We make plastic and metal components on our own lines and are adding a finished product for lake anglers.
We need a radio-controlled bait boat that carries loose feed and a baited hook line out from the bank and drops them on the spot.

1. Volume is 20,000 boats a year, assembled on our floor with hand tools. Anything outside ordinary component making should be a catalogue item.
2. It carries two loads of bait, 0.75 kg and at least 0.35 litre each. Each is dropped separately by radio, with a hook line that must run free. The angler reloads by hand.
3. A full load is out within 2 seconds of the command.
4. It makes at least 1 m/s in calm water and can turn on the spot, with no headway.
5. It runs for 2 hours at cruising speed on one charge. The battery comes out without tools and suits the chargers we already sell: 7.4 V lithium-ion, XT60 plug.
6. It answers the transmitter at 300 m over open water.
7. It works outdoors in rain and in fresh water up to 25 °C. With both loads aboard, every joint in the hull, except where the drive passes through, stays at least 10 mm above still water.
8. It runs in weed. No opening ahead of a propeller is wider than 6 mm, and a 12 mm finger can't reach a propeller from any side.
9. A damaged propeller can be changed without opening the boat.
10. It fits our carrying bag, 550 x 330 x 220 mm inside, with the aerial taken off.
11. It is carried in one hand with both loads aboard. The handle takes 35 N.
12. It can be followed at night from ahead and astern, and shows its battery charge on board.

The designer's answer:

**What the loads ask for**

1. **Three cases set the sizes.** Afloat, the boat's 2.15 kg (2.11 by the volumes of its parts, and about 0.04 for wires) and 1.5 kg of bait displace 3.65 litres. In the hand, 3.65 kg x 9.81 = 36 N, just over the 35 N asked, so I reckon the handle for 40 N. At the drop, a full 0.75 kg load must leave by itself.

**Getting bait out of a closed hull**

2. **Two hoppers tip astern over a sealed deck.** Bottom doors would need wells through the hull. Two openings of 155 x 80 mm cost 2 x 155 x 80 x 40 mm³ = 1.0 litre of buoyancy for every 40 mm of draught. Hoppers in line fail too, because the front one would tip into the rear one. Side by side, two 80 mm hoppers with 3 mm between them fit the beam. Each holds about 0.44 litre.

3. **A spring tips, a latch holds.** The bait's centre is about 78 mm ahead of the hinge: 0.75 x 9.81 x 0.078 = 0.57 N m, plus about 0.05 for the hopper. A standard 0.4 N m servo on the hinge can't lift that. A torsion spring of 2.2 mm wire gives 0.83 N m shut and 0.1 N m tipped. The margin is thinnest near 35 degrees, about 0.1 N m before friction. An empty hopper would then slam, so each pin turns an oil damper (0.1 N m at 20 rpm, or 0.048 N m s), and the hopper lands on two rubber buffers.

4. **One servo serves both latches.** An empty hopper pushes up on its latch with (0.83 - 0.05) / 0.147 = 5.3 N. A cam between two levers pushes one when it turns one way and the other when it turns back, so the loads drop separately. The return spring resists with at most 6.8 N x 11.6 mm = 0.08 N m, against 0.13 N m rated at the servo. Each latch spindle passes the deck through a raised boss with an O-ring.

**Driving and turning in weed**

5. **Two propellers, no rudder.** A rudder turns a boat only while driving it ahead. Propellers 110 mm apart, one ahead and one astern, turn the boat on the spot. Each is 32 mm across with 12 mm pitch. At 8,100 rpm the pitch alone gives 0.012 x 8,100 / 60 = 1.6 m/s, and I expect 1.3 m/s after slip.

6. **380-size motors, cooled by the lake.** At 8,100 rpm the motor gives 0.055 x (1 - 8,100 / 10,400) = 0.012 N m, which the propeller takes. That is just above the 0.011 N m rating, so heat decides. Each can lies in a pod let into the hull's floor, and heat-conducting potting fills the 2.5 mm below and beside it. With an estimated 7.7 W of loss and 5.7 K/W it runs 44 K above the water: 69 °C in a 25 °C lake. A protector on the can opens at 80 °C.

7. **Thrust stays off the motor.** A rubber sleeve with 8 mm free between its hubs absorbs misalignment. Ahead, thrust goes through a steel washer and a nylon washer into the stern tube's end; astern, the shaft hub bears on the inner bush's flange. End float is 0.4 mm. Both bronze bushes lie inboard of the outer lip seal.

8. **The guard closes on the pod.** Its slots are at most 4.7 mm wide. Teeth on the hull, 4.05 mm apart, bar the gap above its rims. Three bars cross the outlet and leave 8.9 mm at most. Two screws release the guard, and one nut the propeller.

**Keeping water out of two big shells**

9. **Hull and deck meet high up.** The seam lies 115.8 mm above the ground. A 3 mm sponge cord is squeezed to 2 mm, because the deck bears on the hull's screw bosses. Twelve screws are at most about 150 mm apart. Deep sponsons under the quarters carry the bait, whose centre is far aft.

10. **The hatch passes the battery.** Its opening is about 90 x 82.5 mm for a 68 x 38 x 38 mm pack. Two quarter-turn catches press the hatch onto foam.

11. **The handle folds aft.** It is 8 mm stainless bar with 112 mm between the legs. With 40 N mid-grip, 40 x 120 / 4 / 50 mm³ = 24 MPa. Its posts stop it upright.

**Making 20,000 a year**

- Hull, deck, hatch, hoppers, guards, battery tray, servo bracket, board cover: injection-moulded ABS. Thermoforming would be cheaper to tool but can't form the screw bosses, seal groove and guard teeth. Hull and deck draw vertically, with slides for the stern tubes' holes, lamps and drain.
- Levers, cam, motor mounts, propellers: moulded PA6-GF30, for stiffness. Latches, catches, spring arbors: acetal, which slides well.
- Hinge leaves and drive washers: stamped stainless steel. Hinge pins: cold headed. Shafts and spindles: turned stainless steel. Hubs and stern tubes: turned brass. Handle posts: die-cast zinc.
- Handle: bent stainless bar. Springs: coiled stainless wire. Coupling sleeves and buffers: cut from extruded rubber. Hatch seal: die-cut foam.
- Control board: FR4, laid out for this boat.
- Bought: motors, servo, dampers, bushes, seals, battery, aerial, switch, lamps, radio module, connectors, screws.

**Wiring**

- A 20 A fuse covers both motors stalled at 9 A each. The main switch works a power MOSFET.
- The board hangs under the deck, with its electronics in a splash box and its sockets outside. Motor, lamp, servo and switch leads have plugs that don't fit each other's sockets.
- Motor leads are held in forks on the hull, with enough slack for the deck to stand on edge on the hull's rim.

**Order of assembly**

1. Fit bushes, seals and grease in the stern tubes; bond the tubes into the hull.
2. Fit motors and couplings. Tighten each propeller nut, push the shaft home on a 0.4 mm feeler, then lock its set screw.
3. Pour the motor beds; fit guards and battery tray.
4. On the deck fit handle, hatch catches, aerial socket, switch, gauge, lamps and drain bung.
5. Pin the hinges with their springs almost slack, add dampers, screw them down, bond the buffers, and screw the hoppers on tipped.
6. Fit latches, return springs, levers and the centred servo, then board and cover.
7. Plug in the motors, lay the cord, screw the deck down, fit battery, hatch and aerial. Check that both propellers push ahead, because the two motor plugs are alike but wired in opposite senses.

For service, the battery, propellers, hoppers and aerial need no opened seam. Motors, servo and board are reached by lifting the deck, and a motor then has to be cut out of its potting.

**Check against the brief**

1. Hand-tool assembly: met, if a hand press for bushes, pins and rivets, a soldering iron and a potting gun count as hand tools. The hours for 20,000 a year are still to be timed. Catalogue items: missed for the control board, which has its own layout and must be made to order. Will you accept one from an electronics firm? Catalogue modules would need a new arrangement under the deck.
2. Two separate loads: met, as the cam frees one latch each way; volume met, 0.44 litre against 0.35. The 0.75 kg is to be tested, since the spring has only about 0.1 N m in hand before friction; if a load stalls, fit a stronger one. Only bait of about 1.7 kg per litre weighs that much; a hopper of ordinary wet ground bait weighs less. The line has its own notch; that it runs free is to be tested. Reloading, with the hopper pressed shut against 5.3 N plus the latch, is to be tried by hand.
3. Drop within 2 s: to be tested; I estimate 0.2 s for the latch and 0.7 s for the hopper. The thin spring margin and the 14 degree slope of the tipped aft wall are the risks with sticky bait. On a level boat it slides off only if its friction is under tan 14° = 0.25; bait that grips harder needs a steeper wall.
4. Speed: to be tested, 1.3 m/s expected. Turning on the spot: to be tested.
5. Two hours: 7.4 V x 5.2 Ah / 18 W = 2.1 h with a new pack, so to be tested. Two hours take 36 of its 38.5 Wh, so once it has lost 7% it falls short: a larger pack and tray are needed before release. Flat out, at 35 W, it lasts 1.1 h. Battery removal and plug: met, with hand-turned catches, a hook-and-loop strap and an XT60.
6. 300 m: to be tested, with an amplified 2.4 GHz module and an outside aerial. The transmitter isn't in the model; its radio must match this module.
7. Rain, and 25 °C water with the motors at an estimated 69 °C: to be tested. Joints 10 mm clear: to be tested with the hoppers shut, missed with a full one stuck tipped. I estimate 18 mm at rest, trimmed 8 degrees by the stern. If a full hopper tips and the bait sticks, the seam comes down to the water at about 60 degrees; the cord must then hold. The boat can't be released until its quarters have more buoyancy, worked out for a full hopper at 90 degrees; the bag leaves 330 - 297 = 33 mm of beam for it.
8. Openings: met, 4.7 mm ahead against 6, and 8.9 mm astern against a 12 mm finger. Running in weed: to be tested, also in reverse, which draws water in through the wider openings; if weed follows, the outlet needs more bars.
9. Propeller change: met, two screws and a nut, all outside the hull.
10. Bag: met as drawn, about 500 x 297 x 197 mm in 550 x 330 x 220; the lid and fuller quarters must fit too.
11. Handle, 35 N: met for the bar, which takes 40 N at 24 MPa and yields at about 200; the posts' fixing in the deck is to be tested at 40 N. The loaded boat weighs 36 N, more than a handle for just 35 N would take. If 35 N is also your limit for that weight, it is missed by about 1 N, before any lid, fuller quarters or larger pack. The boat must be weighed, since 40 / 9.81 - 3.65 = 0.43 kg more uses up the handle's allowance. Fully loaded it hangs about 35 degrees stern down, so brim-full hoppers can spill on the walk. Carrying both loads is therefore missed at 0.75 kg: before release the hoppers need a lid, taken off before launching, that clips to the deck, so that if forgotten it keeps them shut. The lid, fuller quarters and larger pack all count towards the 0.43 kg. None is in the model yet, which still has the quarters without the added buoyancy and hoppers without a lid.
12. Charge gauge: met, four lamps on the deck. Lamps shine ahead and astern; how far off they can be followed is to be tested.

design.py (build123d, millimetres) builds the pieces and their assembly, and ends with product, the parts list, where each made piece names the folder of its shop programs. Its other words: bodies: what moves as one, the first standing still; joins: how the copies of a body hold; joints: a tree, each at 0 in the pose drawn; after: joints that move first; holds_by: the pair that keeps a setting, or hand, or load; loose: taken away before the rest moves; stops: copies that meet at the end of a range; followers: pushed along until they touch; springs: their two ends; cables: drawn only; order: each copy with the way it comes from, and how far; show: about six seconds of the product at work; yearly: how many are made in a year; spec: the ratings, loads, sizes and flows of such a product; drives: what moves each axis; tools: tool points with their payload; balances: it walks, flies, swims or balances. Part 1 of 3:

FILE: design.py
"""Twin-hopper RC bait boat. x runs aft from the bow, y to starboard, z up from the feet and weed guards."""

from functools import cache
from math import asin, atan2, cos, degrees, hypot, radians, sin, sqrt, tan

from build123d import *


# ---------------------------------------------------------------- lines of deck and hull
WALL = 2.2
SIDES = (-1, 1)  # port, starboard
# An outline in plan: x of the widest place, half beam, radii of bow, side and tip, x of the stern, radius of its corners.
FLANGE = dict(widest=213, half=148, bow_r=227, side_r=2400, tip_r=10, stern=500, corner_r=7)
SHOULDER = dict(widest=228, half=138, bow_r=226, side_r=2100, tip_r=24, stern=485, corner_r=8)
CABIN = dict(widest=311, half=123, bow_r=445, side_r=2800, tip_r=38, stern=482.5, corner_r=6)
SHEER = dict(widest=222, half=134.7, bow_r=220, side_r=2200, tip_r=14, stern=481.7, corner_r=4)  # inner edge of the hull's rim
BILGE = dict(widest=360, half=119.4, bow_r=260, side_r=780, tip_r=10, stern=476, corner_r=4)  # the topsides run on to BILGE_Z
# A crown: x and z of its summit, radii along and across the boat.
CROWN = dict(x=460, z=162.5, along=3200, across=1400)
SHOULDER_CROWN = dict(x=385, z=157.5, along=1450, across=690)
SHOULDER_LEAN, CABIN_LEAN, STERN_LEAN, CREASE_R = 14, 25, 8.5, 1.5
FLANGE_TOP = 118
SEAM = FLANGE_TOP - WALL  # the deck's underside, where it bears on the hull's screw bosses
SKIRT_X, SKIRT_LOW, SKIRT_R = 270, 106, 13500  # the skirt's lower edge is deepest amidships
BILGE_Z, KEEL_Z, KEEL_X, FOREFOOT_R, DEADRISE = 8, 24, 215, 330, 10
SPONSON_X, SPONSON_Y, SPONSON_Z, SPONSON_R = 365, 90, 10, 220  # from here aft the quarters run deep and carry the bait; ahead they sweep up into the bottom
CORD, GROOVE_W, GROOVE_DEPTH, LIP = 3, 3.1, 2, 1.5  # sponge cord, squeezed by a third, and its groove
RIM_TOP = SEAM - GROOVE_DEPTH
SCREW_INSET, SIDE_SCREWS, STERN_SCREW_X, STERN_SCREWS = 5.7, (84, 229, 369), 493, (-124, -62, 0, 62, 124)
HULL_RIBS = (150, 229, 300, 369)
BOSS, PILOT, CLEAR = 6.2, 2.3, 3.3  # for 2.9 tapping screws
CORE_DRAFT = 0.6
DRAIN_Y, DRAIN_Z, DRAIN_D = 94, 126, 8  # in the deck's stern, above every water line; the boat is stood on its stern to empty it
FORK_D, MOTOR_FORK, LAMP_FORKS = 2.4, (248, 55, 48), [(x, 93, 147) for x in (330, 440)]  # forks into which the long leads are pressed and glued

# ---------------------------------------------------------------- drives
SHAFT_Y, SHAFT_Z = 55, 23
POD_X, POD_R, POD_TAPER, POD_TAIL_R, FOOT_X, FOOT_D = 280, 18.5, 380, 10.5, 287, 9
POD_COAMING_Z = 43  # a rib round each pod keeps the bilge water out of it
TUNNEL_X, TUNNEL_R, DUCT_X, DUCT_HALF = 420, 20.5, 431, 35
TUBE_X, TUBE_L, TUBE_D, TUBE_AFT_D, TUBE_BORE = 402, 46, 10, 12, 6.5
TUBE_SEAT_X, TUBE_FLANGE_D, TUBE_FLANGE_T, TUBE_SPIGOT_L = 420, 14, 1.5, 3
BUSH_D, BUSH_L, BUSH_FLANGE, SEAL_L, SEAL_ROOM, WASHER_T, THRUST_T = 8, 8, 1.5, 2, 2.2, 0.8, 1
END_FLOAT = 0.4  # of a shaft in its tube, half at each end
BUSH_PRESS_D = BUSH_D + 0.04  # s7 in the tube's H7
INNER_SEAT, OUTER_SEAT = BUSH_L - BUSH_FLANGE + SEAL_ROOM, BUSH_L + SEAL_ROOM  # each holds a bush and a seal, with the grease between them
MOTOR_HUB_D, SHAFT_HUB_D, HUB_L, SPIGOT_D, SPIGOT_L, SET_SCREW_L = 10, 11, 6, 6.5, 5, 4
HUB_GAP = 8  # free rubber between the spigots: 0.3 of offset puts 1 N on the shafts
SLEEVE_BORE, SLEEVE_D, SLEEVE_L = 5.5, 10, 2 * SPIGOT_L + HUB_GAP
SHAFT_HUB_X = TUBE_X - BUSH_FLANGE - END_FLOAT / 2  # going astern, the hub bears on the inner bush's flange
COUPLING_X = SHAFT_HUB_X - 2 * HUB_L - SLEEVE_L
MOTOR_X, MOTOR_D, MOTOR_L, MOTOR_BOSS, MOTOR_SHAFT, MOTOR_HOLES, MOTOR_TABS = COUPLING_X - 3, 27.7, 37.8, 10, 2.3, 8, 9.1  # 380 can, M2.5 at 16
MOTOR_CAP = 5.5
BED_GAP, BED_L, BED_TOP = 1, 30, 11  # heat-conducting potting, bonded to the can and to its pod, which the lake cools; it is poured to this height above the shaft
PROTECTOR, PROTECTOR_X, PROTECTOR_TURN = (20, 7.5, 3.5), -14, 48  # it lies on the can, so far from its face and its top, half sunk in the bed
MOUNT_T, MOUNT_RAIL_Z, MOUNT_HALF, MOUNT_SCREWS = 2.4, 25, 14.5, [(x, y) for x in (-14, 12) for y in (-25, 25)]
MOUNT_CUPS, CUP_D, CUP_H, CUP_PLAY, CUP_SLOT = (MOUNT_SCREWS[0], MOUNT_SCREWS[-1]), 9, 2, 0.15, 0.7  # a round cup and a slotted one locate the mount on two of its bosses
SHAFT_D, FLATS, THREAD_D, THREAD_L, RELIEF_D, RELIEF_L, M3_WASHER_T = 4, 3.1, 3, 6, 2.3, 1.2, 0.5
SHAFT_RUN_D = SHAFT_D - 0.05
PROP_D, PROP_PITCH, PROP_HUB_D, PROP_HUB_L, BLADES, BLADE_SPAN = 32, 12, 10, 10, 3, 48  # about 1.3 m/s at 8100 rpm, with 1.7 N and 2.3 A a motor
BLADE_EDGE = 0.5
BLADE_SECTIONS = [(3, 2.8, 1.7), (6.5, 4.4, 1.5), (9.5, 5, 1.3), (12.5, 4.5, 1.15), (14.8, 3.1, 1), (PROP_D / 2, 0.8, 0.8)]  # distance from the axis, half chord, thickness
PROP_X = TUBE_X + TUBE_L + THRUST_T + END_FLOAT / 2  # the shoulders of the shaft's flats
DRIVE_T, HUB_PLAY = 1, 0.2  # a steel washer on those shoulders seats the propeller, whose hub has room to swell
SHAFT_X = COUPLING_X + HUB_L + SPIGOT_L + HUB_GAP + 1
SHAFT_BODY, SHAFT_FLATS_L = PROP_X - SHAFT_X, DRIVE_T + PROP_HUB_L + HUB_PLAY  # the nut locks its washer on the flats' end, clear of the hub
DRIVE_HOLE = (SHAFT_D + 0.1, FLATS + 0.1)
SET_FLAT_L, SET_FLAT_DEPTH, MOTOR_BORE = 10, 0.4, MOTOR_SHAFT + 0.02
GUARD_X, GUARD_L, GUARD_T, GUARD_SCREW = 398, 79.5, 2.5, (51.5, 27.7)
GUARD_NOSE_R, GUARD_NOSE_L = 15.6, 18  # the nose closes on the pod, so that all water comes in through slots
GUARD_SLOTS = [(4, 19, [(0, 4.2), (6.2, 4), (12, 3.2)]), (26, 23, [(0, 4.2), (6.2, 4.1), (12.2, 3.6), (17.4, 2.4)])]  # rows: start, length, and each slot's y and width
COMB_TEETH, TOOTH_L, TOOTH_W = 4, 4.2, 2.2  # on the hull, they bar the gap above each of the guard's rims
GUARD_BARS, BAR_X, BAR_L, BAR_W, BAR_SEAT = (-10.5, 0, 10.5), 74, 5, 2.2, 2.5  # bars across the outlet, for going astern; their tips stand in the tunnel's roof

# ---------------------------------------------------------------- hoppers and hinges
HOPPER_Y, HOPPER_W, HOPPER_WALL = 41.5, 80, 2
HOPPER_PAD = 2.8  # the floor over the hinge and the aft wall
WELL_FRONT, WELL_HALF = 315, 83.2
LEAF_T, LEAF_BEND_R, EAR_R, EAR_HOLE, LEAF_WING, LEAF_PEG, LEAF_PEG_HOLE = 1.5, 1.5, 5, 4.15, -8, 3, 3.1
# A hinge leaf: height of the pin, half width inside its ears, front edge and half width of its wing, places of its screws and of the two pegs that locate it
FIXED_LEAF = dict(rise=11, ears=20.5, front=-19, wing=33, aft_wing=True, rows=(-13, 13), screws=28.5, pegs=(13, 19), collar=0)
MOVING_LEAF = dict(rise=8.5, ears=22.3, front=-30, wing=24, aft_wing=False, rows=(-24.5, -13), screws=9, pegs=(-24.5, 19), collar=1.2)  # its collars are tapped M3
HINGE_X, HINGE_Z = 464, FLANGE_TOP + FIXED_LEAF["rise"]
HOPPER_FRONT, HOPPER_AFT, RIM_FRONT, RIM_AFT = -148, 7.5, 37.5, 40.5  # from the hinge
HOPPER_DRAFT, HOPPER_AFT_LEAN, HOPPER_RAMP, TIP = 2.2, 14, (-52, -35), 90
HOPPER_GAP, HOPPER_PUSH = 1, 0.4  # a latched hopper can be pressed this much further, in mm and degrees
LINE_PIP_Y, LINE_PIP_D, LINE_PIP_H = 2.8, 2, 1.2  # they lead the line into its notch
BUFFER_X, BUFFER_Y, BUFFER_L, BUFFER_W, BUFFER_SEAT = 492, 30.5, 9, 11, 0.6  # rubber blocks on which a tipped hopper rests
PIN_D, PIN_HEAD, PIN_HEAD_T, PIN_GROOVE, CLIP_T, CLIP_GROOVE = 4, 6, 4, 3.2, 0.6, 0.65  # hexagon head for the damper, groove for a DIN 6799 clip
PIN_SEAT = MOVING_LEAF["ears"] + LEAF_T
PIN_GRIP = 2 * PIN_SEAT + 0.3
PIN_L, PIN_KNURL = PIN_GRIP + 2.5, EAR_HOLE + 0.1  # the knurl under the head is pressed into the hopper leaf, so that the pin turns with the hopper
# Each pin turns an oil damper of 0.048 N m s: an empty hopper tips in 0.2 s and a full one in 0.7, and neither meets the buffers faster than 5 rad/s.
# The damper lies inboard of the hinge, with its fin in a cradle on the well's floor
DAMPER_D, DAMPER_L, DAMPER_GAP, FIN_T, FIN_REACH, ROTOR_D, ROTOR_L, ROTOR_PROUD = 14, 12, 0.8, 2, 10.8, 10, 10, 0.5
CRADLE_T, CRADLE_H, CRADLE_PLAY = 2.2, 3.7, 0.1
CRADLE_HALF = HOPPER_Y - PIN_SEAT - DAMPER_GAP
WELL_RIB_T, WELL_RIB_H, WELL_RIB_X = 1.2, 8, 380  # ribs under the well tie the hinges' bosses to each other and to its sides, and run out forward
COIL_WIRE, COIL_R, COIL_TURNS, COIL_PITCH, COIL_LEG, COIL_PRELOAD = 2.2, 5, 14, 2.4, 17, 108  # 0.83 N m with the hopper shut, 0.1 on the buffers
# The legs splay until their tips bear on the leaves, which leave the coil 0.9 mm of room and more.
LOW_SPLAY, HIGH_SPLAY = [degrees(asin((leaf["rise"] - LEAF_T - COIL_WIRE / 2) / hypot(COIL_R, COIL_LEG)) - atan2(COIL_R, COIL_LEG)) for leaf in (FIXED_LEAF, MOVING_LEAF)]
COIL_WRAP = 360 * COIL_TURNS + 180 - LOW_SPLAY - HIGH_SPLAY
COIL_L = COIL_WRAP / 360 * COIL_PITCH
ARBOR_D, ARBOR_BORE, ARBOR_L = 7.2, 4.3, 38

# ---------------------------------------------------------------- latches and release
LATCH_X, LATCH_Z, LATCH_R, NOSE_R, NOSE_REACH, LATCH_REST = 304, 159.4, 7, 3, 15.5, 30
NOSE_Z = HINGE_Z + RIM_FRONT + 0.05 - LATCH_Z  # its spring holds the hopper's rim up against the nose
LATCH_BOSS_LOW, LEVER_Z, LEVER_T, LEVER_ARM_T, LEVER_W, LEVER_L = 150, 149.8, 4, 3, 5, 26
SPINDLE_GRIP = 10.5
SPINDLE_BODY, SPINDLE_FLATS_L = LATCH_Z + SPINDLE_GRIP - LEVER_Z, LEVER_T - 0.1
SERVO_X, SERVO_Z, SERVO_SPLINE_TOP, SERVO_THROW = 288, 128, 15.4, 40
SERVO_HOLES = [(x, y) for x in (-34.85, 14.65) for y in (-5, 5)]  # standard servo, 49.5 x 10
CAM_R, CAM_PIN, CAM_T, SPLINE_D, SPLINE_TEETH = 22, 4, 2, 5.9, 25
LEVER_REST = degrees(atan2(HOPPER_Y - CAM_R, SERVO_X - LATCH_X) - asin((CAM_PIN + LEVER_W + 0.1) / 2 / hypot(HOPPER_Y - CAM_R, SERVO_X - LATCH_X)))
LEVER_CLOCK = LATCH_REST + LEVER_REST  # from a lever's arm to the flats in its hub; the latch's nose is in line with the spindle's flats
LATCH_SWING, STOP_PEG = 41, 4.4  # the servo turns a latch 35 degrees; a finger can turn it on until its lever meets the well
LEVER_PEG, SHELF_W, SHELF_T, LEVER_PEG_TOP = (10, -5.8), 5, 1.5, 4.6  # the return spring's peg stands on a shelf and ends just under the deck, which keeps the hook on it
PEG, SPRING_ANCHOR, RETURN_D, RETURN_WIRE, RETURN_COILS = 3.4, (278, 50), 6, 0.6, 15  # 2.9 N at rest, 6.8 N at the end of the swing
RETURN_Z = LEVER_Z - LEVER_ARM_T + SHELF_T + RETURN_WIRE / 2 + 0.05
RETURN_LOOP = RETURN_D - RETURN_WIRE
RETURN_FREE = RETURN_COILS * RETURN_WIRE + 2 * RETURN_LOOP  # close wound, with a full loop at each end; both lengths run to the middle of the hooks' wire
BRACKET_H, BRACKET_EARS = 11, (50, 5)

# ---------------------------------------------------------------- deck fittings
HATCH_X, HATCH_L, HATCH_W, HATCH_H, HATCH_T, HATCH_GAP = 233, 100, 92, 11.3, 2, 0.8
SCOOP_BRIDGE, SCOOP_L, SCOOP_W, SCOOP_DEPTH, SCOOP_SHIFT = 16, 24, 62, 8, 1
OPENING_L, OPENING_W, FOAM_T, FOAM_SET, FOAM_W = 90.5, 83, 3, 1.9, 4
FOAM_L, FOAM_WIDE, FOAM_R = OPENING_L + 2 * WALL - 0.5, OPENING_W + 2 * WALL - 0.5, 5
CATCH_Y, CATCH_D, CATCH_H, CATCH_TURN = 52, 10, 6, 90
CATCH_REACH, TONGUE_W, TONGUE_T, TONGUE_SOLE, TONGUE_BEVEL = 17, 7, 2.8, 2.4, 1
PIP_Y, PIP_H, PIP_RAMP = 37, 0.7, 12  # the catches press inside the seal, so that one alone doesn't rock the hatch
LUG_ARC, LUG_H, LUG_ROOM = 60, 1.7, 1.8  # a lug on the pillar runs in a recess under the knob and ends its quarter turn
CATCH_LOW, STEM_D, RING_SET = 149, 6, 1.2
HANDLE_X, HANDLE_Y, HANDLE_D, HANDLE_R, HANDLE_RISE, HANDLE_TAIL, PIVOT_Z = 289, 60, 8, 10, 26, 5, 167
POST_Z, POST_D, POST_H, POST_SLOT, SILL_DROP, RIVET_HOLE = 157.6, 13, 14, 8.1, 2.3, 3.1
POST_SPIGOT_D, POST_SPIGOT_FLATS, POST_SPIGOT_L, POST_BOSS_LOW = 8, 7, 8.6, 148.5
SEAL_T, SEAL_SET = 0.8, 0.65  # rubber faces of the sealing washers, free and squeezed
HANDLE_FOLD = 2 * degrees(atan2(SILL_DROP, POST_SLOT / 2))
ANTENNA_AT, SWITCH_AT = (235, -92), (280, -90)
GAUGE_AT, GAUGE_LEDS = (245, 76), (-9, -3, 3, 9)
HEADLAMP, LAMP_SCOOP_H, LED_D = (162, 80.3, 139.5), 7, 5
STERN_LAMP, STERN_LED_D = (480.7, 104, 131), 3

# ---------------------------------------------------------------- battery and electronics
BATTERY, TRAY_Z, TRAY_T, TRAY_H, TRAY_SCREW, TRAY_RIB = (68, 38, 38), 37, 2, 14, 41.5, 30  # four 18650 cells
STRAP_W, STRAP_T, XT60 = 20, 1.2, (16, 15.6, 8.2)
BOARD_X, BOARD_Z, BOARD_L, BOARD_W, BOARD_T, BOARD_R = 141, 132, 74, 88, 1.6, 2
BOARD_HOLES = [(x, y) for x in (-32, 4) for y in (-39, 39)]
# Sockets on the board, in its own coordinates: it hangs parts down, so its +y is to port.
# Each kind of lead has a plug of its own, so that none fits another's socket; the battery's lead is soldered in.
MOTOR_SOCKETS = {"J3": (30, 28), "J4": (30, -28)}  # port, starboard
LAMP_SOCKETS = {"J6": (18, 38.5), "J7": (18, -38.5), "J8": (30, 38.5), "J9": (30, -38.5)}  # headlamps, stern lamps
BATTERY_PADS, SWITCH_SOCKET, SERVO_SOCKET, GAUGE_SOCKET = (30, 4.5), (30, 17), (30, -8), (30, -18.5)
VH_PITCH, VH_H, VH_BASE, XH_PITCH, XH_H, PH_PITCH, PH_H = 3.96, 16.5, 3.2, 2.5, 9.8, 2, 8  # JST VH, XH and PH, mated
PAD_PITCH, HEADER_PITCH, PIN_TAIL = 6, 2.54, 3.4
RADIO_AT, RADIO_L, RADIO_W, RADIO_IPX = (-28, 6), 29, 15.3, (1.8, 23.5, 5.2)
COVER_X, COVER_Z, COVER_L, COVER_W, COVER_H, COVER_T, COVER_EAR = 126, 116.4, 50, 94, 17, 1.6, (4, 52.5)

UP, DOWN = (Align.CENTER, Align.CENTER, Align.MIN), (Align.CENTER, Align.CENTER, Align.MAX)


# ================================================================ shared shapes
def plan(lines, z, inset=0.0, stern_inset=None):
    """An outline of tangent arcs at height z, drawn in by inset."""
    x, half, bow_r, side_r, tip_r, stern, corner_r = lines.values()
    stern -= inset if stern_inset is None else stern_inset
    corner = max(corner_r - (inset if stern_inset is None else 0), 2)
    bow, side = Vector(x, half - bow_r), Vector(x, half - side_r)
    tip = Vector(x - sqrt((bow_r - tip_r) ** 2 - bow.Y**2), 0)
    knuckle = bow + (tip - bow).normalized() * (bow_r - inset)
    aft = Vector(stern - corner, side.Y + sqrt((side_r - inset - corner) ** 2 - (stern - corner - x) ** 2))
    quarter = side + (aft - side).normalized() * (side_r - inset)
    points = [knuckle, Vector(x, half - inset), quarter, Vector(stern, aft.Y)]
    with BuildSketch(Plane.XY.offset(z)) as outline:
        with BuildLine():
            for s in SIDES:
                for a, b, r in zip(points, points[1:], (bow_r - inset, side_r - inset, corner)):
                    RadiusArc((a.X, s * a.Y), (b.X, s * b.Y), s * r)
            RadiusArc((knuckle.X, -knuckle.Y), (knuckle.X, knuckle.Y), tip_r - inset)
            Line((stern, -aft.Y), (stern, aft.Y))
        make_face()
    return outline.sketch


def half_beam(lines, x, inset=0.0):
    r = lines["bow_r"] if x < lines["widest"] else lines["side_r"]
    return lines["half"] - r + sqrt((r - inset) ** 2 - (x - lines["widest"]) ** 2)


def deck_z(x, y):
    r = CROWN["along"] - y * y / (2 * CROWN["across"])
    return CROWN["z"] - CROWN["along"] + sqrt(r * r - (x - CROWN["x"]) ** 2)


def on_deck(x, y):
    """The place of a fitting that stands square on the crowned deck."""
    along, across = Vector(2, 0, deck_z(x + 1, y) - deck_z(x - 1, y)), Vector(0, 2, deck_z(x, y + 1) - deck_z(x, y - 1))
    return Location(Plane((x, y, deck_z(x, y)), x_dir=along, z_dir=along.cross(across)))


def oblong(length, width, radius, z, x=0.0, y=0.0):
    with BuildSketch(Plane.XY.offset(z)) as outline:
        with Locations((x, y)):
            RectangleRounded(length, width, radius)
    return outline.sketch


def drafted(length, width, radius, z0, z1, draft, x=0.0, y=0.0):
    """A block with round corners that has its sizes at z0 and narrows towards z1."""
    less = abs(z1 - z0) * tan(radians(draft))
    with BuildPart() as block:
        loft([oblong(length, width, radius, z0, x, y), oblong(length - 2 * less, width - 2 * less, max(radius - less, 0.3), z1, x, y)], ruled=True)
    return block.part


def peg(x, y, tip, root, d, draft=0.7, mode=Mode.ADD):
    """A drafted boss or pin, d across at its tip."""
    radii = (d / 2, d / 2 + abs(root - tip) * tan(radians(draft)))[:: 1 if root > tip else -1]
    with Locations((x, y, min(tip, root))):
        Cone(*radii, abs(root - tip), align=UP, mode=mode)


def rod(x, y, z0, z1, d, mode=Mode.ADD):
    with Locations((x, y, min(z0, z1))):
        Cylinder(d / 2, abs(z1 - z0), align=UP, mode=mode)


def bore(x, y, z0, z1, d):
    rod(x, y, z0, z1, d, Mode.SUBTRACT)


def pilot(x, y, mouth, floor, mode=Mode.ADD):
    """The cored hole for a tapping screw."""
    peg(x, y, floor, mouth, PILOT + 0.1 - 2 * abs(floor - mouth) * tan(radians(CORE_DRAFT)), CORE_DRAFT, mode)


def wire_fork(x, y, tip, root, gap):
    for k in SIDES:
        peg(x, y + k * (gap + FORK_D) / 2, tip, root, FORK_D)


def turned(*profile):
    """A solid of revolution about z from (radius, z) corners."""
    with BuildPart() as piece:
        with BuildSketch(Plane.XZ):
            Polygon(*profile, align=None)
        revolve(axis=Axis.Z)
    return piece.part


def ring(inner, outer, length):
    with BuildPart() as piece:
        Cylinder(outer / 2, length, align=UP)
        Hole(inner / 2)
    return piece.part


def sector(inner, outer, height, middle, arc):
    """Part of a ring that stands on z = 0, about the direction middle."""
    with BuildPart() as piece:
        revolve(radial(middle - arc / 2, (inner, 0), (outer, 0), (outer, height), (inner, height)), Axis.Z, arc)
    return piece.part


def radial(angle, *corners):
    """A section in the plane through the z axis at that angle, from (radius, z) corners."""
    with BuildSketch(Plane.XZ.rotated((0, 0, angle))) as section:
        Polygon(*corners, align=None)
    return section.sketch


def double_d(d, flats, z, turn=0):
    with BuildSketch(Plane.XY.offset(z)) as outline:
        Circle(d / 2)
        Rectangle(d + 1, flats, turn, mode=Mode.INTERSECT)
    return outline.sketch


# ================================================================ places
HATCH = on_deck(HATCH_X, 0)
CATCH_Z = deck_z(HATCH_X, 0) + HATCH_H + PIP_H + 0.1
BOARD = Location((BOARD_X, 0, BOARD_Z), (180, 0, 0))
BATTERY_TOP = TRAY_Z + TRAY_T + BATTERY[2]
BATTERY_PLUG = Vector(HATCH_X - XT60[0] / 4, 0, BATTERY_TOP + XT60[2] / 2)
SERVO = Location((SERVO_X, 0, SERVO_Z), (0, 0, 90))
FLANGE_SCREWS = [(SCREW_INSET + 1, 0), *[(x, s * half_beam(FLANGE, x, SCREW_INSET)) for x in SIDE_SCREWS for s in SIDES], *[(STERN_SCREW_X, y) for y in STERN_SCREWS]]
LEAF_SCREWS, HOPPER_SCREWS = [[(HINGE_X + x, s * HOPPER_Y + k * leaf["screws"]) for s in SIDES for x in leaf["rows"] for k in SIDES] for leaf in (FIXED_LEAF, MOVING_LEAF)]
BUFFERS = [(BUFFER_X, s * HOPPER_Y + k * BUFFER_Y) for s in SIDES for k in SIDES]
DRAIN = Location((SHOULDER["stern"] - (DRAIN_Z - FLANGE_TOP) * tan(radians(STERN_LEAN)), DRAIN_Y, DRAIN_Z), (0, 90, 0))  # on the deck's outside, z astern
MOUNT_BOSSES = [(MOTOR_X + x, s * SHAFT_Y + y) for s in SIDES for x, y in MOUNT_SCREWS]
GUARD_BOSSES = [(GUARD_X + GUARD_SCREW[0], s * SHAFT_Y + k * GUARD_SCREW[1]) for s in SIDES for k in SIDES]
TRAY_BOSSES = [(HATCH_X + k * TRAY_SCREW, 0) for k in SIDES]
BOARD_BOSSES = [(BOARD_X + x, y) for x, y in BOARD_HOLES]
COVER_BOSSES = [(COVER_X + COVER_EAR[0], s * COVER_EAR[1]) for s in SIDES]
BRACKET_BOSSES = [(SERVO_X + BRACKET_EARS[1], s * BRACKET_EARS[0]) for s in SIDES]


def point(place, x=0.0, y=0.0, z=0.0):
    return (place * Location((x, y, z))).position


def on_shaft(side, x, forward=False):
    """On a propeller shaft: z along it, x up."""
    return Location(Plane((x, side * SHAFT_Y, SHAFT_Z), x_dir=(0, 0, 1), z_dir=(-1 if forward else 1, 0, 0)))


def motor_place(side):
    return on_shaft(side, MOTOR_X) * Rot(0, 0, 90)


ON_CAN = Rot(PROTECTOR_TURN, 0, 0) * Location((PROTECTOR_X, 0, MOTOR_D / 2))  # from the middle of the motor's face


def on_mount(side):
    return Location((MOTOR_X, side * SHAFT_Y, SHAFT_Z))


def on_hinge(side, y=0.0):
    """On a hopper's hinge pin: z along it, outboard."""
    return Location(Plane((HINGE_X, side * (HOPPER_Y + y), HINGE_Z), x_dir=(1, 0, 0), z_dir=(0, side, 0)))


def damper_place(side):
    """On a hinge pin's head: z along it, inboard, and x down."""
    return Location(Plane((HINGE_X, side * CRADLE_HALF, HINGE_Z), x_dir=(0, 0, -1), z_dir=(0, -side, 0)))


def lever_place(side, z=LEVER_Z):
    return Location((LATCH_X, side * HOPPER_Y, z), (0, 0, -side * LEVER_REST))


def latch_place(side, z=LATCH_Z):
    return Location((LATCH_X, side * HOPPER_Y, z), (0, 0, side * LATCH_REST))


def spring_ends(side):
    """Where a return spring's hooks pass behind the deck's peg and the lever's."""
    a, b = Vector(SPRING_ANCHOR[0], side * SPRING_ANCHOR[1], RETURN_Z), point(lever_place(side, RETURN_Z), LEVER_PEG[0], side * LEVER_PEG[1])
    behind = (b - a).normalized() * ((PEG + RETURN_WIRE) / 2 + 0.13)
    return a - behind, b + behind


def coil_leg(k):
    """Where a leg leaves the hopper's coil, and its direction; k is -1 for the leg on the deck leaf, 1 for that on the hopper leaf."""
    splay = radians(HIGH_SPLAY if k > 0 else LOW_SPLAY)
    return Vector(COIL_R * sin(splay), -k * COIL_L / 2, k * COIL_R * cos(splay)), Vector(-cos(splay), 0, k * sin(splay))


def coil_tip(k):
    root, way = coil_leg(k)
    return root + way * COIL_LEG


RETURN_L = (spring_ends(1)[1] - spring_ends(1)[0]).length


# ================================================================ deck
def crown(c, inset=0.0):
    """All that lies under a crowned face."""
    half, low, r = 160, c["along"] - 90, c["across"] - inset
    centre, edge = Vector(c["x"], 0, c["z"] - c["along"]), c["along"] - inset - half**2 / (2 * r)
    with BuildPart() as body:
        with BuildSketch(Plane(centre, x_dir=(0, 1, 0), z_dir=(sqrt(low**2 - c["x"] ** 2), 0, c["x"]))):
            with BuildLine():
                Bezier((-half, edge), (0, 2 * (c["along"] - inset) - edge), (half, edge))
                Polyline((half, edge), (half, low), (-half, low), (-half, edge))
            make_face()
        revolve(axis=Axis(centre, (0, 1, 0)), revolution_arc=degrees(asin(c["x"] / low) + asin((520 - c["x"]) / low)))
    return body.part


def tier(lines, lean, top, inset):
    """One step of the deck: leaning sides under a crown."""
    lines = dict(lines, corner_r=lines["corner_r"] - inset)
    with BuildPart() as body:
        loft([plan(lines, z, inset / cos(radians(lean)) + (z - FLANGE_TOP) * tan(radians(lean)), inset + (z - FLANGE_TOP) * tan(radians(STERN_LEAN))) for z in (SEAM - 4, CROWN["z"] + 3)], ruled=True)
        add(crown(top, inset), mode=Mode.INTERSECT)
        if not inset:
            fillet(body.faces().filter_by(GeomType.REVOLUTION)[0].edges(), CREASE_R)
    return body.part


def under_skirt():
    """All that lies below the skirt's curved lower edge."""
    with BuildPart() as body:
        with BuildSketch(Plane.XZ):
            with BuildLine():
                a, b = [(SKIRT_X + k * 350, SKIRT_LOW + 350**2 / (2 * SKIRT_R)) for k in SIDES]
                ThreePointArc(a, (SKIRT_X, SKIRT_LOW), b)
                Polyline(b, (b[0], 0), (a[0], 0), a)
            make_face()
        extrude(amount=220, both=True)
    return body.part


@cache
def deck_form(inset):
    """The deck's skin, or with an inset the room under it."""
    lamp_x, lamp_y, lamp_z = HEADLAMP
    with BuildPart() as form:
        loft([plan(FLANGE, SKIRT_LOW - 2 - inset, 0.9 * inset - 0.3), plan(FLANGE, FLANGE_TOP - inset, 0.9 * inset + 0.1)], ruled=True)
        if not inset:
            fillet(form.faces().sort_by(Axis.Z)[-1].edges(), 1)
        add(tier(CABIN, CABIN_LEAN, CROWN, inset))
        add(tier(SHOULDER, SHOULDER_LEAN, SHOULDER_CROWN, inset))
        add(drafted(220 + 2 * inset, 2 * (WELL_HALF + inset), 7 + inset, FLANGE_TOP - inset, CROWN["z"] + 5, -1.2, WELL_FRONT + 110), mode=Mode.SUBTRACT)  # hopper well, open astern
        for s in SIDES if inset else ():  # housings behind the headlamp scoops
            add(drafted(50, 30, 1, lamp_z - LAMP_SCOOP_H / 2 - inset, lamp_z + 12, -1, lamp_x + inset - 25.2, s * (lamp_y - LAMP_SCOOP_H / 2 - inset + 15)), mode=Mode.SUBTRACT)
    return form.part


def lamp_scoop(side):
    """The recess in which a headlamp looks forward, with the lamp's hole."""
    x, y, z = HEADLAMP
    with BuildPart() as scoop:
        with Locations(Plane((x, side * y, z), x_dir=(0, side, 0), z_dir=(-1, 0, 0))):
            add(drafted(14, LAMP_SCOOP_H, 2, 0, 40, -0.6, 7 - LAMP_SCOOP_H / 2))
            Cylinder(LED_D / 2 + 0.03, WALL + 0.5, align=DOWN)
    return scoop.part


def hatch_collar(grow, top):
    """The hatch opening, grown all round, up to a height above the deck."""
    with BuildPart() as collar:
        add(drafted(OPENING_L + 2 * grow, OPENING_W + 2 * grow, 2.5 + grow, deck_z(HATCH_X, 0) - 8, CROWN["z"] + 8, 1, HATCH_X - 0.3))
        split(bisect_by=Plane(HATCH).offset(top), keep=Keep.BOTTOM)
    return collar.part


def damper_cradle():
    """A bar on the well's floor, with a slot from each end for a damper's fin."""
    slot, top = FIN_T + CRADLE_PLAY, FLANGE_TOP + CRADLE_H
    with BuildPart() as cradle:
        add(drafted(slot + 2 * CRADLE_T, 2 * CRADLE_HALF, 0.8, FLANGE_TOP - 1, top, 1, HINGE_X))
        for s in SIDES:
            add(drafted(slot, DAMPER_L + 2 + 2 * CRADLE_PLAY, 0.2, FLANGE_TOP - 1, top, -CORE_DRAFT, HINGE_X, s * (CRADLE_HALF + 1 - DAMPER_L / 2)), mode=Mode.SUBTRACT)
        add(drafted(slot, 2 * (CRADLE_HALF - DAMPER_L - 1.8), 0.5, FLANGE_TOP - 1, top, -CORE_DRAFT, HINGE_X), mode=Mode.SUBTRACT)
    return cradle.part


def well_ribs():
    """Two ribs across through the hinges' bosses, and one along through each pair of them."""
    low, (front, aft) = SEAM - WELL_RIB_H, [HINGE_X + x for x in FIXED_LEAF["rows"]]
    with BuildPart() as ribs:
        for y in sorted({y for x, y in LEAF_SCREWS}):
            add(drafted(aft - WELL_RIB_X, WELL_RIB_T, 0.3, low, SEAM + 1, -CORE_DRAFT, (aft + WELL_RIB_X) / 2, y))
        split(bisect_by=Plane((WELL_RIB_X + 2, 0, SEAM), z_dir=(WELL_RIB_H, 0, 40)))
        for x in (front, aft):
            add(drafted(WELL_RIB_T, 2 * (WELL_HALF + WALL / 2), 0.3, low, SEAM + 1, -CORE_DRAFT, x))
    return ribs.part


COAMING_H = HATCH_H - HATCH_T - FOAM_SET


@cache
def make_deck():
    screw_bosses = [(x, y, low) for places, low in ((BOARD_BOSSES, BOARD_Z), (COVER_BOSSES, COVER_Z + COVER_H), (BRACKET_BOSSES, SERVO_Z + BRACKET_H)) for x, y in places]
    with BuildPart() as on_top:  # coaming, pillars of the hatch catches, pads of the handle posts, raised bosses of the latches, pegs of the hinges, cradle of the dampers
        add(hatch_collar(WALL, COAMING_H))
        add(damper_cradle())
        for s in SIDES:
            peg(HATCH_X, s * CATCH_Y, CATCH_Z, CATCH_LOW, CATCH_D - 0.3)
            with Locations((HATCH_X, s * CATCH_Y, CATCH_Z)):
                add(sector(STEM_D / 2 + 0.45, CATCH_D / 2 - 0.15, LUG_H, s * (90 - CATCH_TURN / 2), LUG_ARC))
            for k in SIDES:
                peg(HINGE_X + FIXED_LEAF["pegs"][0], s * HOPPER_Y + k * FIXED_LEAF["pegs"][1], FLANGE_TOP + LEAF_T, SEAM + 1, LEAF_PEG - 0.05)
            peg(HANDLE_X, s * HANDLE_Y, POST_Z, POST_Z - 6, POST_D + 0.8, 1)
            peg(LATCH_X, s * HOPPER_Y, LATCH_Z - 0.1, LATCH_Z - 6.1, 10, 1)
    with BuildPart() as beneath:  # ribs, screw bosses, bearings, the levers' stops, wire forks and the springs' anchors
        add(well_ribs())
        for x, y, low in screw_bosses:
            peg(x, y, low, deck_z(x, y) - 1, BOSS - 0.4)
        for x, y in LEAF_SCREWS:
            peg(x, y, FLANGE_TOP - 11.2, SEAM + 1, BOSS)
        for s in SIDES:
            peg(HATCH_X, s * CATCH_Y, CATCH_LOW, deck_z(HATCH_X, CATCH_Y) - 1, CATCH_D + 0.4)
            peg(HANDLE_X, s * HANDLE_Y, POST_BOSS_LOW, deck_z(HANDLE_X, HANDLE_Y) - 1, POST_SPIGOT_D + 4)
            peg(LATCH_X, s * HOPPER_Y, LATCH_BOSS_LOW, deck_z(LATCH_X, HOPPER_Y) - 1, 8.5)
            stop = point(lever_place(s), 17, s * -(LEVER_W + STOP_PEG + 0.1) / 2)
            peg(stop.X, stop.Y, LEVER_Z - 3.3, deck_z(stop.X, stop.Y) - 1, STOP_PEG)
            for x, y, z in LAMP_FORKS:
                wire_fork(x, s * y, z - 3, deck_z(x, y) - 1, 2.2)
            peg(SPRING_ANCHOR[0], s * SPRING_ANCHOR[1], SERVO_Z + BRACKET_H + 0.3, deck_z(*SPRING_ANCHOR) - 1, PEG)  # the servo's bracket keeps the hook on this peg
    with BuildPart() as holes:
        add(hatch_collar(0, COAMING_H + 1))
        for x, y in FLANGE_SCREWS:
            rod(x, y, SEAM - 1, FLANGE_TOP + 1, CLEAR)
        for x, y, low in screw_bosses:
            pilot(x, y, low - 0.2, deck_z(x, y) - 1.8)
        for x, y in LEAF_SCREWS:
            pilot(x, y, FLANGE_TOP + 0.2, FLANGE_TOP - 9.3)
        for x, y in BUFFERS:
            add(drafted(BUFFER_L + 0.6, BUFFER_W + 0.6, 0.4, FLANGE_TOP - BUFFER_SEAT, FLANGE_TOP + 0.2, -3, x, y))
        for s in SIDES:
            peg(HATCH_X, s * CATCH_Y, CATCH_LOW - 1, CATCH_Z + 1, STEM_D + 0.25, CORE_DRAFT)
            add(post_spigot(0.12, POST_Z - POST_BOSS_LOW + 2).moved(Location((HANDLE_X, s * HANDLE_Y, POST_Z + 1))))
            peg(LATCH_X, s * HOPPER_Y, LATCH_BOSS_LOW - 0.2, LATCH_Z - 1, SHAFT_D + 0.2, CORE_DRAFT)
            rod(LATCH_X, s * HOPPER_Y, LATCH_Z - 1.9, LATCH_Z, SHAFT_D + 2.5)  # O-ring seat
            add(lamp_scoop(s))
            with Locations(Location((STERN_LAMP[0], s * STERN_LAMP[1], STERN_LAMP[2]), (0, 90, 0))):
                Cylinder(STERN_LED_D / 2 + 0.03, 8)
        with Locations(DRAIN):
            Cylinder(DRAIN_D / 2, 4 * WALL)
        # SMA socket (1/4-36), M6 switch bush, lamps of the battery gauge
        for at, d in ((point(on_deck(*ANTENNA_AT), z=-WALL / 2), 6.7), (point(on_deck(*SWITCH_AT), z=-WALL / 2), 6.3), *[(point(on_deck(*GAUGE_AT), x, 0, -WALL / 2), 3.3) for x in GAUGE_LEDS]):
            rod(at.X, at.Y, at.Z - 3, at.Z + 3, d)
    with BuildPart() as deck:
        add(deck_form(0))
        add(on_top.part)
        add(deck_form(WALL), mode=Mode.SUBTRACT)
        add(under_skirt(), mode=Mode.SUBTRACT)
        add(beneath.part)
        add(holes.part, mode=Mode.SUBTRACT)
    return deck.part


# ================================================================ hull
def bottom_section(inset):
    """The V of the bottom, with a round keel, where the forefoot begins."""
    slope, keel_r, low = radians(DEADRISE), 30 - inset, KEEL_Z + inset
    turn = (keel_r * sin(slope), low + keel_r * (1 - cos(slope)))
    chine = (160, turn[1] + (160 - turn[0]) * tan(slope))
    with BuildSketch(Plane.YZ.offset(KEEL_X)) as section:
        with BuildLine():
            ThreePointArc((-turn[0], turn[1]), (0, low), turn)
            Polyline(turn, chine, (160, 200), (-160, 200), (-160, chine[1]), (-turn[0], turn[1]))
        make_face()
    return section.sketch


def tunnel(side, inset):
    """The round recess in which the upper half of a propeller runs."""
    with BuildPart() as recess:
        with Locations(on_shaft(side, TUNNEL_X - inset - 2)):
            Cylinder(TUNNEL_R + inset, 100, align=UP, rotation=(0, 0, 180))
        split(bisect_by=Plane((TUNNEL_X - inset + 0.4, 0, SHAFT_Z), z_dir=(1, 0, -tan(radians(1.5)))))
    return recess.part


def pod_plan(grow, z):
    r, tail = POD_R + grow, POD_TAIL_R + grow
    with BuildSketch(Plane.XY.offset(z)) as outline:
        with BuildLine():
            ThreePointArc((POD_X, -r), (POD_X - r, 0), (POD_X, r))
            Polyline((POD_X, r), (POD_TAPER, r), (TUNNEL_X + 3, tail), (TUNNEL_X + 3, -tail), (POD_TAPER, -r), (POD_X, -r))
        make_face()
    return outline.sketch


def pod(inset):
    """A motor's pod, about y = 0. It narrows astern of the motor, so that the water reaches the propeller."""
    with BuildPart() as body:
        with BuildSketch(Plane.XY.offset(SHAFT_Z)):
            add(pod_plan(-inset, 0))
            split(bisect_by=Plane.XZ)
        revolve(axis=Axis((0, 0, SHAFT_Z), (1, 0, 0)), revolution_arc=180)
        loft([pod_plan(-inset, SHAFT_Z), pod_plan(1.2 - inset, SHAFT_Z + 22)], ruled=True)
    return body.part


def sponson(side, inset):
    """A quarter's deep bottom, outboard of its propeller; the topsides bound it."""
    with BuildPart() as body:
        with BuildSketch(Plane.XZ):
            with Locations((SPONSON_X, SPONSON_Z + SPONSON_R)):
                Circle(SPONSON_R - inset)
                Rectangle(150, 2 * (SPONSON_R - inset), align=(Align.MIN, Align.CENTER))
        extrude(amount=-side * 150)
        add(drafted(300, 50 - 2 * inset, 1, SPONSON_Z - 1, SPONSON_Z + 50, -3, SPONSON_X, side * (SPONSON_Y + 25)), mode=Mode.INTERSECT)
    return body.part


@cache
def hull_form(inset):
    """The hull's skin, or with an inset the room in it."""
    share = inset / WALL
    with BuildPart() as bottom:
        extrude(bottom_section(inset), 300, dir=(1, 0, 0))
        revolve(bottom_section(inset).faces(), Axis((KEEL_X, 0, KEEL_Z + FOREFOOT_R), (0, 1, 0)), 50)
        for s in SIDES:  # the tunnels' walls reach down to the shafts, carry the guards and run into the sponsons
            add(drafted(80 - 2 * inset, 2 * (DUCT_HALF + 7 - inset), 6 - inset, SHAFT_Z + inset, SHAFT_Z + 22, -3, DUCT_X + 40, s * (SHAFT_Y + 7)))
            add(sponson(s, inset))
    with BuildPart() as form:
        loft([plan(BILGE, BILGE_Z + 0.9 * share, 2.1 * (share - 1)), plan(SHEER, RIM_TOP - 0.9 * (1 - share), 2.1 * (share - 1))], ruled=True)
        add(bottom.part, mode=Mode.INTERSECT)
        for s in SIDES:  # motor pods and propeller tunnels
            add(pod(inset).moved(Location((0, s * SHAFT_Y, 0))))
            add(tunnel(s, inset), mode=Mode.SUBTRACT)
    return form.part


def bar_tip(y):
    """How far above the shaft a guard's bar ends."""
    return sqrt(TUNNEL_R**2 - y * y) + BAR_SEAT


def guard_bore(x):
    """A guard's inner radius, so far astern of its nose."""
    return GUARD_NOSE_R + (TUNNEL_R - GUARD_NOSE_R) * min(x / GUARD_NOSE_L, 1)


def comb():
    """The teeth that reach from the bottom down to both rims of a guard, about y = 0. The first is a web on the pod."""
    pitch, top = (DUCT_X - GUARD_X) / COMB_TEETH, SHAFT_Z + 20
    with BuildPart() as teeth:
        add(drafted(TOOTH_W, 2 * (GUARD_NOSE_R + GUARD_T), 0.6, SHAFT_Z, top, -1, GUARD_X + TOOTH_L - TOOTH_W / 2))
        for x in [n * pitch + TOOTH_L / 2 for n in range(1, COMB_TEETH)]:
            for k in SIDES:
                add(drafted(TOOTH_L, TOOTH_W, 0.8, SHAFT_Z, top, -0.7, GUARD_X + x, k * (guard_bore(x) + GUARD_T / 2)))
    return teeth.part


def pod_coaming():
    """A pod's wall, carried on above the floor, about y = 0."""
    with BuildPart() as rib:
        loft([pod_plan(0.35, SHAFT_Z + 3), pod_plan(0.1, POD_COAMING_Z)], ruled=True)
        add(pod(WALL), mode=Mode.SUBTRACT)
    return rib.part


def tube_way():
    """A stern tube's close holes in the sealant dam and the tunnel's front, and the seat of its flange at z = 0."""
    r, aft, seat, step = TUBE_D / 2 + 0.05, TUBE_AFT_D / 2 + 0.05, TUBE_FLANGE_D / 2 + 0.5, -TUBE_SPIGOT_L - 1
    return turned((0, -18), (r, -18), (r, step), (aft, step), (aft, 0), (seat, 0), (seat + 0.1, 2), (0, 2))


@cache
def make_hull():
    with BuildPart() as ribs:
        for x in HULL_RIBS:
            for s in SIDES:
                top, foot = half_beam(SHEER, x) + 1, max(half_beam(BILGE, x) - 14, 80)
                loft([oblong(2.4, 150 - foot, 0.3, SPONSON_Z, x, s * (150 + foot) / 2), oblong(0.7, 150 - top, 0.3, RIM_TOP - 8, x, s * (150 + top) / 2)], ruled=True)
    with BuildPart() as rim:  # two lips with the seal's groove between them, and the bosses of the flange screws
        extrude(plan(FLANGE, RIM_TOP - WALL, 2.5), WALL)
        extrude(plan(SHEER, RIM_TOP, -2 * LIP - GROOVE_W), GROOVE_DEPTH - 0.2)
        for x, y in FLANGE_SCREWS:
            peg(x, y, SEAM, RIM_TOP - 1, BOSS - 0.4)
            peg(x, y, SEAM - 9, RIM_TOP - 1, BOSS - 0.6)
        extrude(plan(SHEER, RIM_TOP, -LIP - GROOVE_W), GROOVE_DEPTH, mode=Mode.SUBTRACT)
        extrude(plan(SHEER, RIM_TOP, -LIP), GROOVE_DEPTH - 0.2)
        extrude(plan(SHEER, RIM_TOP), GROOVE_DEPTH, mode=Mode.SUBTRACT)
    floor_bosses = [(x, y, top) for places, top in ((MOUNT_BOSSES, SHAFT_Z + MOUNT_RAIL_Z), (TRAY_BOSSES, TRAY_Z)) for x, y in places]
    with BuildPart() as fittings:  # bosses, coamings and wire forks on the floor, a dam for the sealant round each stern tube, seats of the guards' bars
        add(ribs.part)
        for x, y, top in floor_bosses:
            peg(x, y, top, KEEL_Z, BOSS - 0.4)
        for k in SIDES:  # the battery's tray lies on these
            add(drafted(1.2, BATTERY[1] + 4, 0.5, TRAY_Z, KEEL_Z, -CORE_DRAFT, HATCH_X + k * TRAY_RIB))
        for x, y in GUARD_BOSSES:
            peg(x, y, SHAFT_Z + 10.5, SHAFT_Z, BOSS - 0.4)
        for s in SIDES:
            wire_fork(MOTOR_FORK[0], s * MOTOR_FORK[1], MOTOR_FORK[2] + 4, KEEL_Z, 4.2)
            add(pod_coaming().moved(Location((0, s * SHAFT_Y, 0))))
            add(drafted(1.5, 30, 0.5, SHAFT_Z + 8, 0, -0.6, TUBE_X + 3.5, s * SHAFT_Y))
            for y in GUARD_BARS:
                add(drafted(BAR_L + 5, BAR_W + 4, 1.5, SHAFT_Z + bar_tip(y) + 0.5 + WALL, SHAFT_Z + 10, -1, GUARD_X + BAR_X + 0.4, s * SHAFT_Y + y))
        add(hull_form(WALL / 2), mode=Mode.INTERSECT)
    with BuildPart() as holes:
        for x, y in FLANGE_SCREWS:
            pilot(x, y, SEAM + 0.2, SEAM - 9.2)
        for x, y, top in floor_bosses:
            pilot(x, y, top + 0.2, KEEL_Z + abs(y) * tan(radians(DEADRISE)) + WALL)
        for x, y in GUARD_BOSSES:
            pilot(x, y, SHAFT_Z - 0.2, SHAFT_Z + 8.5)
        for s in SIDES:
            peg(FOOT_X, s * SHAFT_Y, WALL, SHAFT_Z - POD_R + 4, FOOT_D - 2 * WALL, 5)
            with Locations(on_shaft(s, TUBE_SEAT_X)):
                add(tube_way())
            for y in GUARD_BARS:
                add(drafted(BAR_L + 0.6, BAR_W + 0.6, 0.9, SHAFT_Z + bar_tip(y) + 0.5, SHAFT_Z + 10, -1, GUARD_X + BAR_X, s * SHAFT_Y + y))
    with BuildPart() as hull:
        add(hull_form(0))
        add(rim.part)
        for s in SIDES:  # the boat stands level on these feet and on its guards
            peg(FOOT_X, s * SHAFT_Y, 0, SHAFT_Z - POD_R + 3, FOOT_D, 5)
            add(comb().moved(Location((0, s * SHAFT_Y, 0))))
        add(hull_form(WALL), mode=Mode.SUBTRACT)
        add(fittings.part)
        add(holes.part, mode=Mode.SUBTRACT)
    return hull.part


def make_flange_seal():  # drawn before it is squeezed
    path = plan(SHEER, 0, -LIP - GROOVE_W / 2).wire()
    with BuildPart() as seal:
        with BuildSketch(Plane(path @ 0, z_dir=path % 0)):
            Circle(CORD / 2)
        sweep(path=path)
    return seal.part

def make_drain_bung():  # its neck seals in the hole, and its bead catches behind the wall
    r, head, neck = DRAIN_D / 2 + 0.1, 0.7, -WALL - 0.6
    return turned((0, neck - 3), (r - 0.6, neck - 3), (r + 0.5, neck - 0.8), (r, neck), (r, head), (r + 1.9, head), (r + 1.9, 2.4), (2, 2.9), (2, 6), (3, 7), (3, 8.5), (0, 8.5))


# ================================================================ hatch
def hatch_form(inset):
    """The hatch's skin, or with an inset the room under it; z = 0 is the deck at its middle."""
    with BuildPart() as form:
        add(drafted(HATCH_L + 1 - 2 * inset, HATCH_W + 1 - 2 * inset, 6 - inset, -3 - inset, HATCH_H - inset, 3))
        fillet(form.faces().sort_by(Axis.Z)[-1].edges(), 1.5 if not inset else 0.6)
        for k in SIDES:  # finger scoops, deepest at the bridge between them
            with BuildPart(mode=Mode.PRIVATE) as scoop:
                add(drafted(SCOOP_L + 2 * inset + 1, SCOOP_W + 2 * inset, 1.5 + inset, HATCH_H + 1, -3, 2, SCOOP_SHIFT + k * (SCOOP_BRIDGE + SCOOP_L + 1) / 2))
                radius = (SCOOP_L - 4) ** 2 / (2 * SCOOP_DEPTH) + SCOOP_DEPTH / 2
                with Locations(Location((SCOOP_SHIFT + k * (SCOOP_BRIDGE / 2 + 4), 0, HATCH_H - SCOOP_DEPTH + radius), (90, 0, 0))):
                    Cylinder(radius + inset, HATCH_W, mode=Mode.INTERSECT)
            add(scoop.part, mode=Mode.SUBTRACT)
    return form.part


def under_hatch():
    """The crowned deck, raised by the gap under the hatch's edge, in the hatch's coordinates."""
    return crown(CROWN, -HATCH_GAP).moved(HATCH.inverse())


def make_hatch():
    with BuildPart() as hatch:
        add(hatch_form(0))
        add(hatch_form(HATCH_T), mode=Mode.SUBTRACT)
        add(under_hatch(), mode=Mode.SUBTRACT)
        for s in SIDES:  # pips that the catches ride onto
            peg(0.8, s * PIP_Y, HATCH_H + PIP_H, HATCH_H - 0.1, 2, 90 - PIP_RAMP)
    return hatch.part


def make_hatch_seal():
    with BuildPart() as seal:
        with BuildSketch():
            RectangleRounded(FOAM_L, FOAM_WIDE, FOAM_R)
            offset(amount=-FOAM_W, mode=Mode.SUBTRACT)
        extrude(amount=FOAM_T)
    return seal.part


STEM_L = CATCH_Z - CATCH_LOW + RING_SET


def make_catch():
    """Its tongue points along x, and is bevelled underneath to climb the hatch's edge and the pip."""
    r, half, sole = CATCH_D / 2 - 0.05, TONGUE_W / 2, TONGUE_SOLE / 2
    with BuildPart() as catch:
        with BuildSketch(Plane.YZ):
            Polygon((-sole, 0), (sole, 0), (half, TONGUE_BEVEL), (half, TONGUE_T), (-half, TONGUE_T), (-half, TONGUE_BEVEL), align=None)
        extrude(amount=CATCH_REACH)
        extrude(oblong(2 * CATCH_REACH, TONGUE_W + 0.2, 2.5, 0), TONGUE_T, mode=Mode.INTERSECT)
        add(turned((0, 0), (r, 0), (r, TONGUE_T), (r - 0.1, CATCH_H - 0.7), (r - 0.8, CATCH_H), (0, CATCH_H)))
        for k in range(1, 8):  # flutes for the fingers
            peg((CATCH_D / 2 + 0.6) * cos(radians(45 * k)), (CATCH_D / 2 + 0.6) * sin(radians(45 * k)), TONGUE_T, CATCH_H, 2.2, 2, Mode.SUBTRACT)
        loft([oblong(CATCH_REACH - 3, 2.2, 0.8, TONGUE_T, (CATCH_REACH + 1) / 2), oblong(4, 1.8, 0.8, CATCH_H - 0.8, 4.5)], ruled=True)  # rib
        add(sector(STEM_D / 2 + 0.3, CATCH_D, LUG_ROOM, 180, LUG_ARC + CATCH_TURN), mode=Mode.SUBTRACT)
        peg(0, 0, -STEM_L, 0, STEM_D, CORE_DRAFT)
        pilot(0, 0, -STEM_L, CATCH_H - 2.2, Mode.SUBTRACT)
    return catch.part


# ================================================================ handle
def make_handle():
    """The pivot's axis is y."""
    with BuildPart() as handle:
        with BuildLine(Plane.YZ) as path:
            FilletPolyline((-HANDLE_Y, -HANDLE_TAIL), (-HANDLE_Y, HANDLE_RISE), (HANDLE_Y, HANDLE_RISE), (HANDLE_Y, -HANDLE_TAIL), radius=HANDLE_R)
        with BuildSketch(Plane.XY.offset(-HANDLE_TAIL)):
            with Locations((0, -HANDLE_Y)):
                Circle(HANDLE_D / 2)
        sweep(path=path.line)
        chamfer(handle.edges().group_by(Axis.Z)[0], 0.5)
        Cylinder(RIVET_HOLE / 2, 2 * (HANDLE_Y + HANDLE_D), rotation=(90, 0, 0), mode=Mode.SUBTRACT)
    return handle.part


def post_spigot(grow, length):
    with BuildPart() as spigot:
        loft([double_d(POST_SPIGOT_D + 2 * grow - less, POST_SPIGOT_FLATS + 2 * grow - less, z) for z, less in ((0, 0), (-length, 2 * length * tan(radians(1))))], ruled=True)
    return spigot.part


POST_PIVOT = PIVOT_Z - POST_Z
POST_THREAD, POST_DRILL = 8, 9.3


def post_casting():
    """A fork for the handle's leg. The low sill astern stops the handle upright, where the weight of the boat presses it, and folded aft."""
    floor = POST_PIVOT - hypot(HANDLE_TAIL, HANDLE_D / 2) - 0.1
    with BuildPart() as post:
        peg(0, 0, POST_H, 0, POST_D - 0.2, 0.8)
        fillet(post.edges().group_by(Axis.Z)[-1], 1)
        add(drafted(20, POST_SLOT, 0.5, floor, POST_H + 1, -0.6, POST_SLOT / 2 - 10), mode=Mode.SUBTRACT)
        add(drafted(20, POST_SLOT + 0.07, 0.5, POST_PIVOT - SILL_DROP, POST_H + 1, -0.6, 6), mode=Mode.SUBTRACT)
        add(post_spigot(0, POST_SPIGOT_L))
        peg(0, 0, 0, -POST_SPIGOT_L, 2.4, 2, Mode.SUBTRACT)
    return post.part


def make_handle_post():
    low = -POST_SPIGOT_L
    with BuildPart() as post:
        add(post_casting())
        add(turned((0, low), (2, low), (2, low + POST_THREAD), (1.65, low + POST_THREAD), (1.65, low + POST_DRILL), (0, low + POST_DRILL + 1)), mode=Mode.SUBTRACT)  # M4
        with Locations((0, 0, POST_PIVOT)):
            Cylinder(RIVET_HOLE / 2, 2 * POST_D, rotation=(90, 0, 0), mode=Mode.SUBTRACT)
    return post.part


# ================================================================ hoppers
def hopper_aft(z):
    return HOPPER_AFT - (RIM_AFT - z) * tan(radians(HOPPER_AFT_LEAN))


def hopper_outline(z, inset):
    lean = tan(radians(HOPPER_DRAFT))
    front, aft = HOPPER_FRONT + (RIM_FRONT - z) * lean + inset, hopper_aft(z) - inset * HOPPER_PAD / HOPPER_WALL
    half = HOPPER_W / 2 - (RIM_AFT - z) * lean - inset
    with BuildSketch(Plane.XY.offset(z)) as outline:
        Polygon((front, -half), (aft, -half), (aft, half), (front, half), align=None)
        fillet(outline.vertices().group_by(Axis.X)[0], 9 - inset)
        fillet(outline.vertices().group_by(Axis.X)[-1], 4.5 - inset)
    return outline.sketch


RIM_PLANE = Plane((HOPPER_FRONT, 0, RIM_FRONT), z_dir=(RIM_FRONT - RIM_AFT, 0, HOPPER_AFT - HOPPER_FRONT))


def hopper_form(inset):
    """The floor rises astern in a ramp, over the hinge."""
    low, high, shift = inset + HOPPER_GAP - FIXED_LEAF["rise"], inset * HOPPER_PAD / HOPPER_WALL + MOVING_LEAF["rise"], 0.3 * inset
    with BuildPart() as form:
        loft([hopper_outline(z, inset) for z in (-FIXED_LEAF["rise"] - 3, RIM_AFT + 3)], ruled=True)
        with BuildSketch(Plane.XZ) as side:
            Polygon((-160, low), (HOPPER_RAMP[0] - shift, low), (HOPPER_RAMP[1] - shift, high), (20, high), (20, 60), (-160, 60), align=None)
            fillet(side.vertices().filter_by_position(Axis.X, -60, 0), 8)
        extrude(amount=HOPPER_W, both=True, mode=Mode.INTERSECT)
        fillet(form.edges().filter_by(lambda e: e.bounding_box().max.Z < high + 0.01 and not (e.geom_type == GeomType.LINE and abs(e.center().Y) < 1 and -65 < e.center().X < -25)), 3 - inset)
    return form.part


def make_hopper():
    """The hinge's axis is y."""
    seat, (peg_x, peg_y) = MOVING_LEAF["rise"], MOVING_LEAF["pegs"]
    with BuildPart() as hopper:
        add(hopper_form(0))
        add(hopper_form(HOPPER_WALL), mode=Mode.SUBTRACT)
        split(bisect_by=RIM_PLANE, keep=Keep.BOTTOM)
        add(line_notch(), mode=Mode.SUBTRACT)
        for k in SIDES:
            peg(HOPPER_AFT - HOPPER_PAD / 2, k * LINE_PIP_Y, RIM_AFT + LINE_PIP_H, RIM_AFT - 0.2, LINE_PIP_D, 5)
            peg(peg_x, k * peg_y, seat - LEAF_T, seat + 1, LEAF_PEG - 0.05)
        for x, y in leaf_screws(MOVING_LEAF):
            bore(x, y, seat - 1, seat + HOPPER_PAD + 1, CLEAR)
    return hopper.part


def buffer_section():
    """Corners (x, z) of a buffer, whose top lies against the tipped hopper's aft wall."""
    low = FLANGE_TOP - BUFFER_SEAT
    return [(-BUFFER_L / 2, 0), (BUFFER_L / 2, 0), *[(x, HINGE_Z - low - hopper_aft(BUFFER_X + x - HINGE_X)) for x in (BUFFER_L / 2, -BUFFER_L / 2)]]


def make_hopper_buffer():
    with BuildPart() as buffer:
        with BuildSketch(Plane.XZ):
            Polygon(*buffer_section(), align=None)
        extrude(amount=BUFFER_W / 2, both=True)
    return buffer.part


def line_notch():  # for the fishing line
    with BuildPart() as notch:
        with BuildSketch(Plane.YZ.offset(HOPPER_AFT + 2)):
            Polygon((-0.6, RIM_AFT - 6), (0.6, RIM_AFT - 6), (1.6, RIM_AFT + 1), (-1.6, RIM_AFT + 1), align=None)
        extrude(amount=-7)
    return notch.part
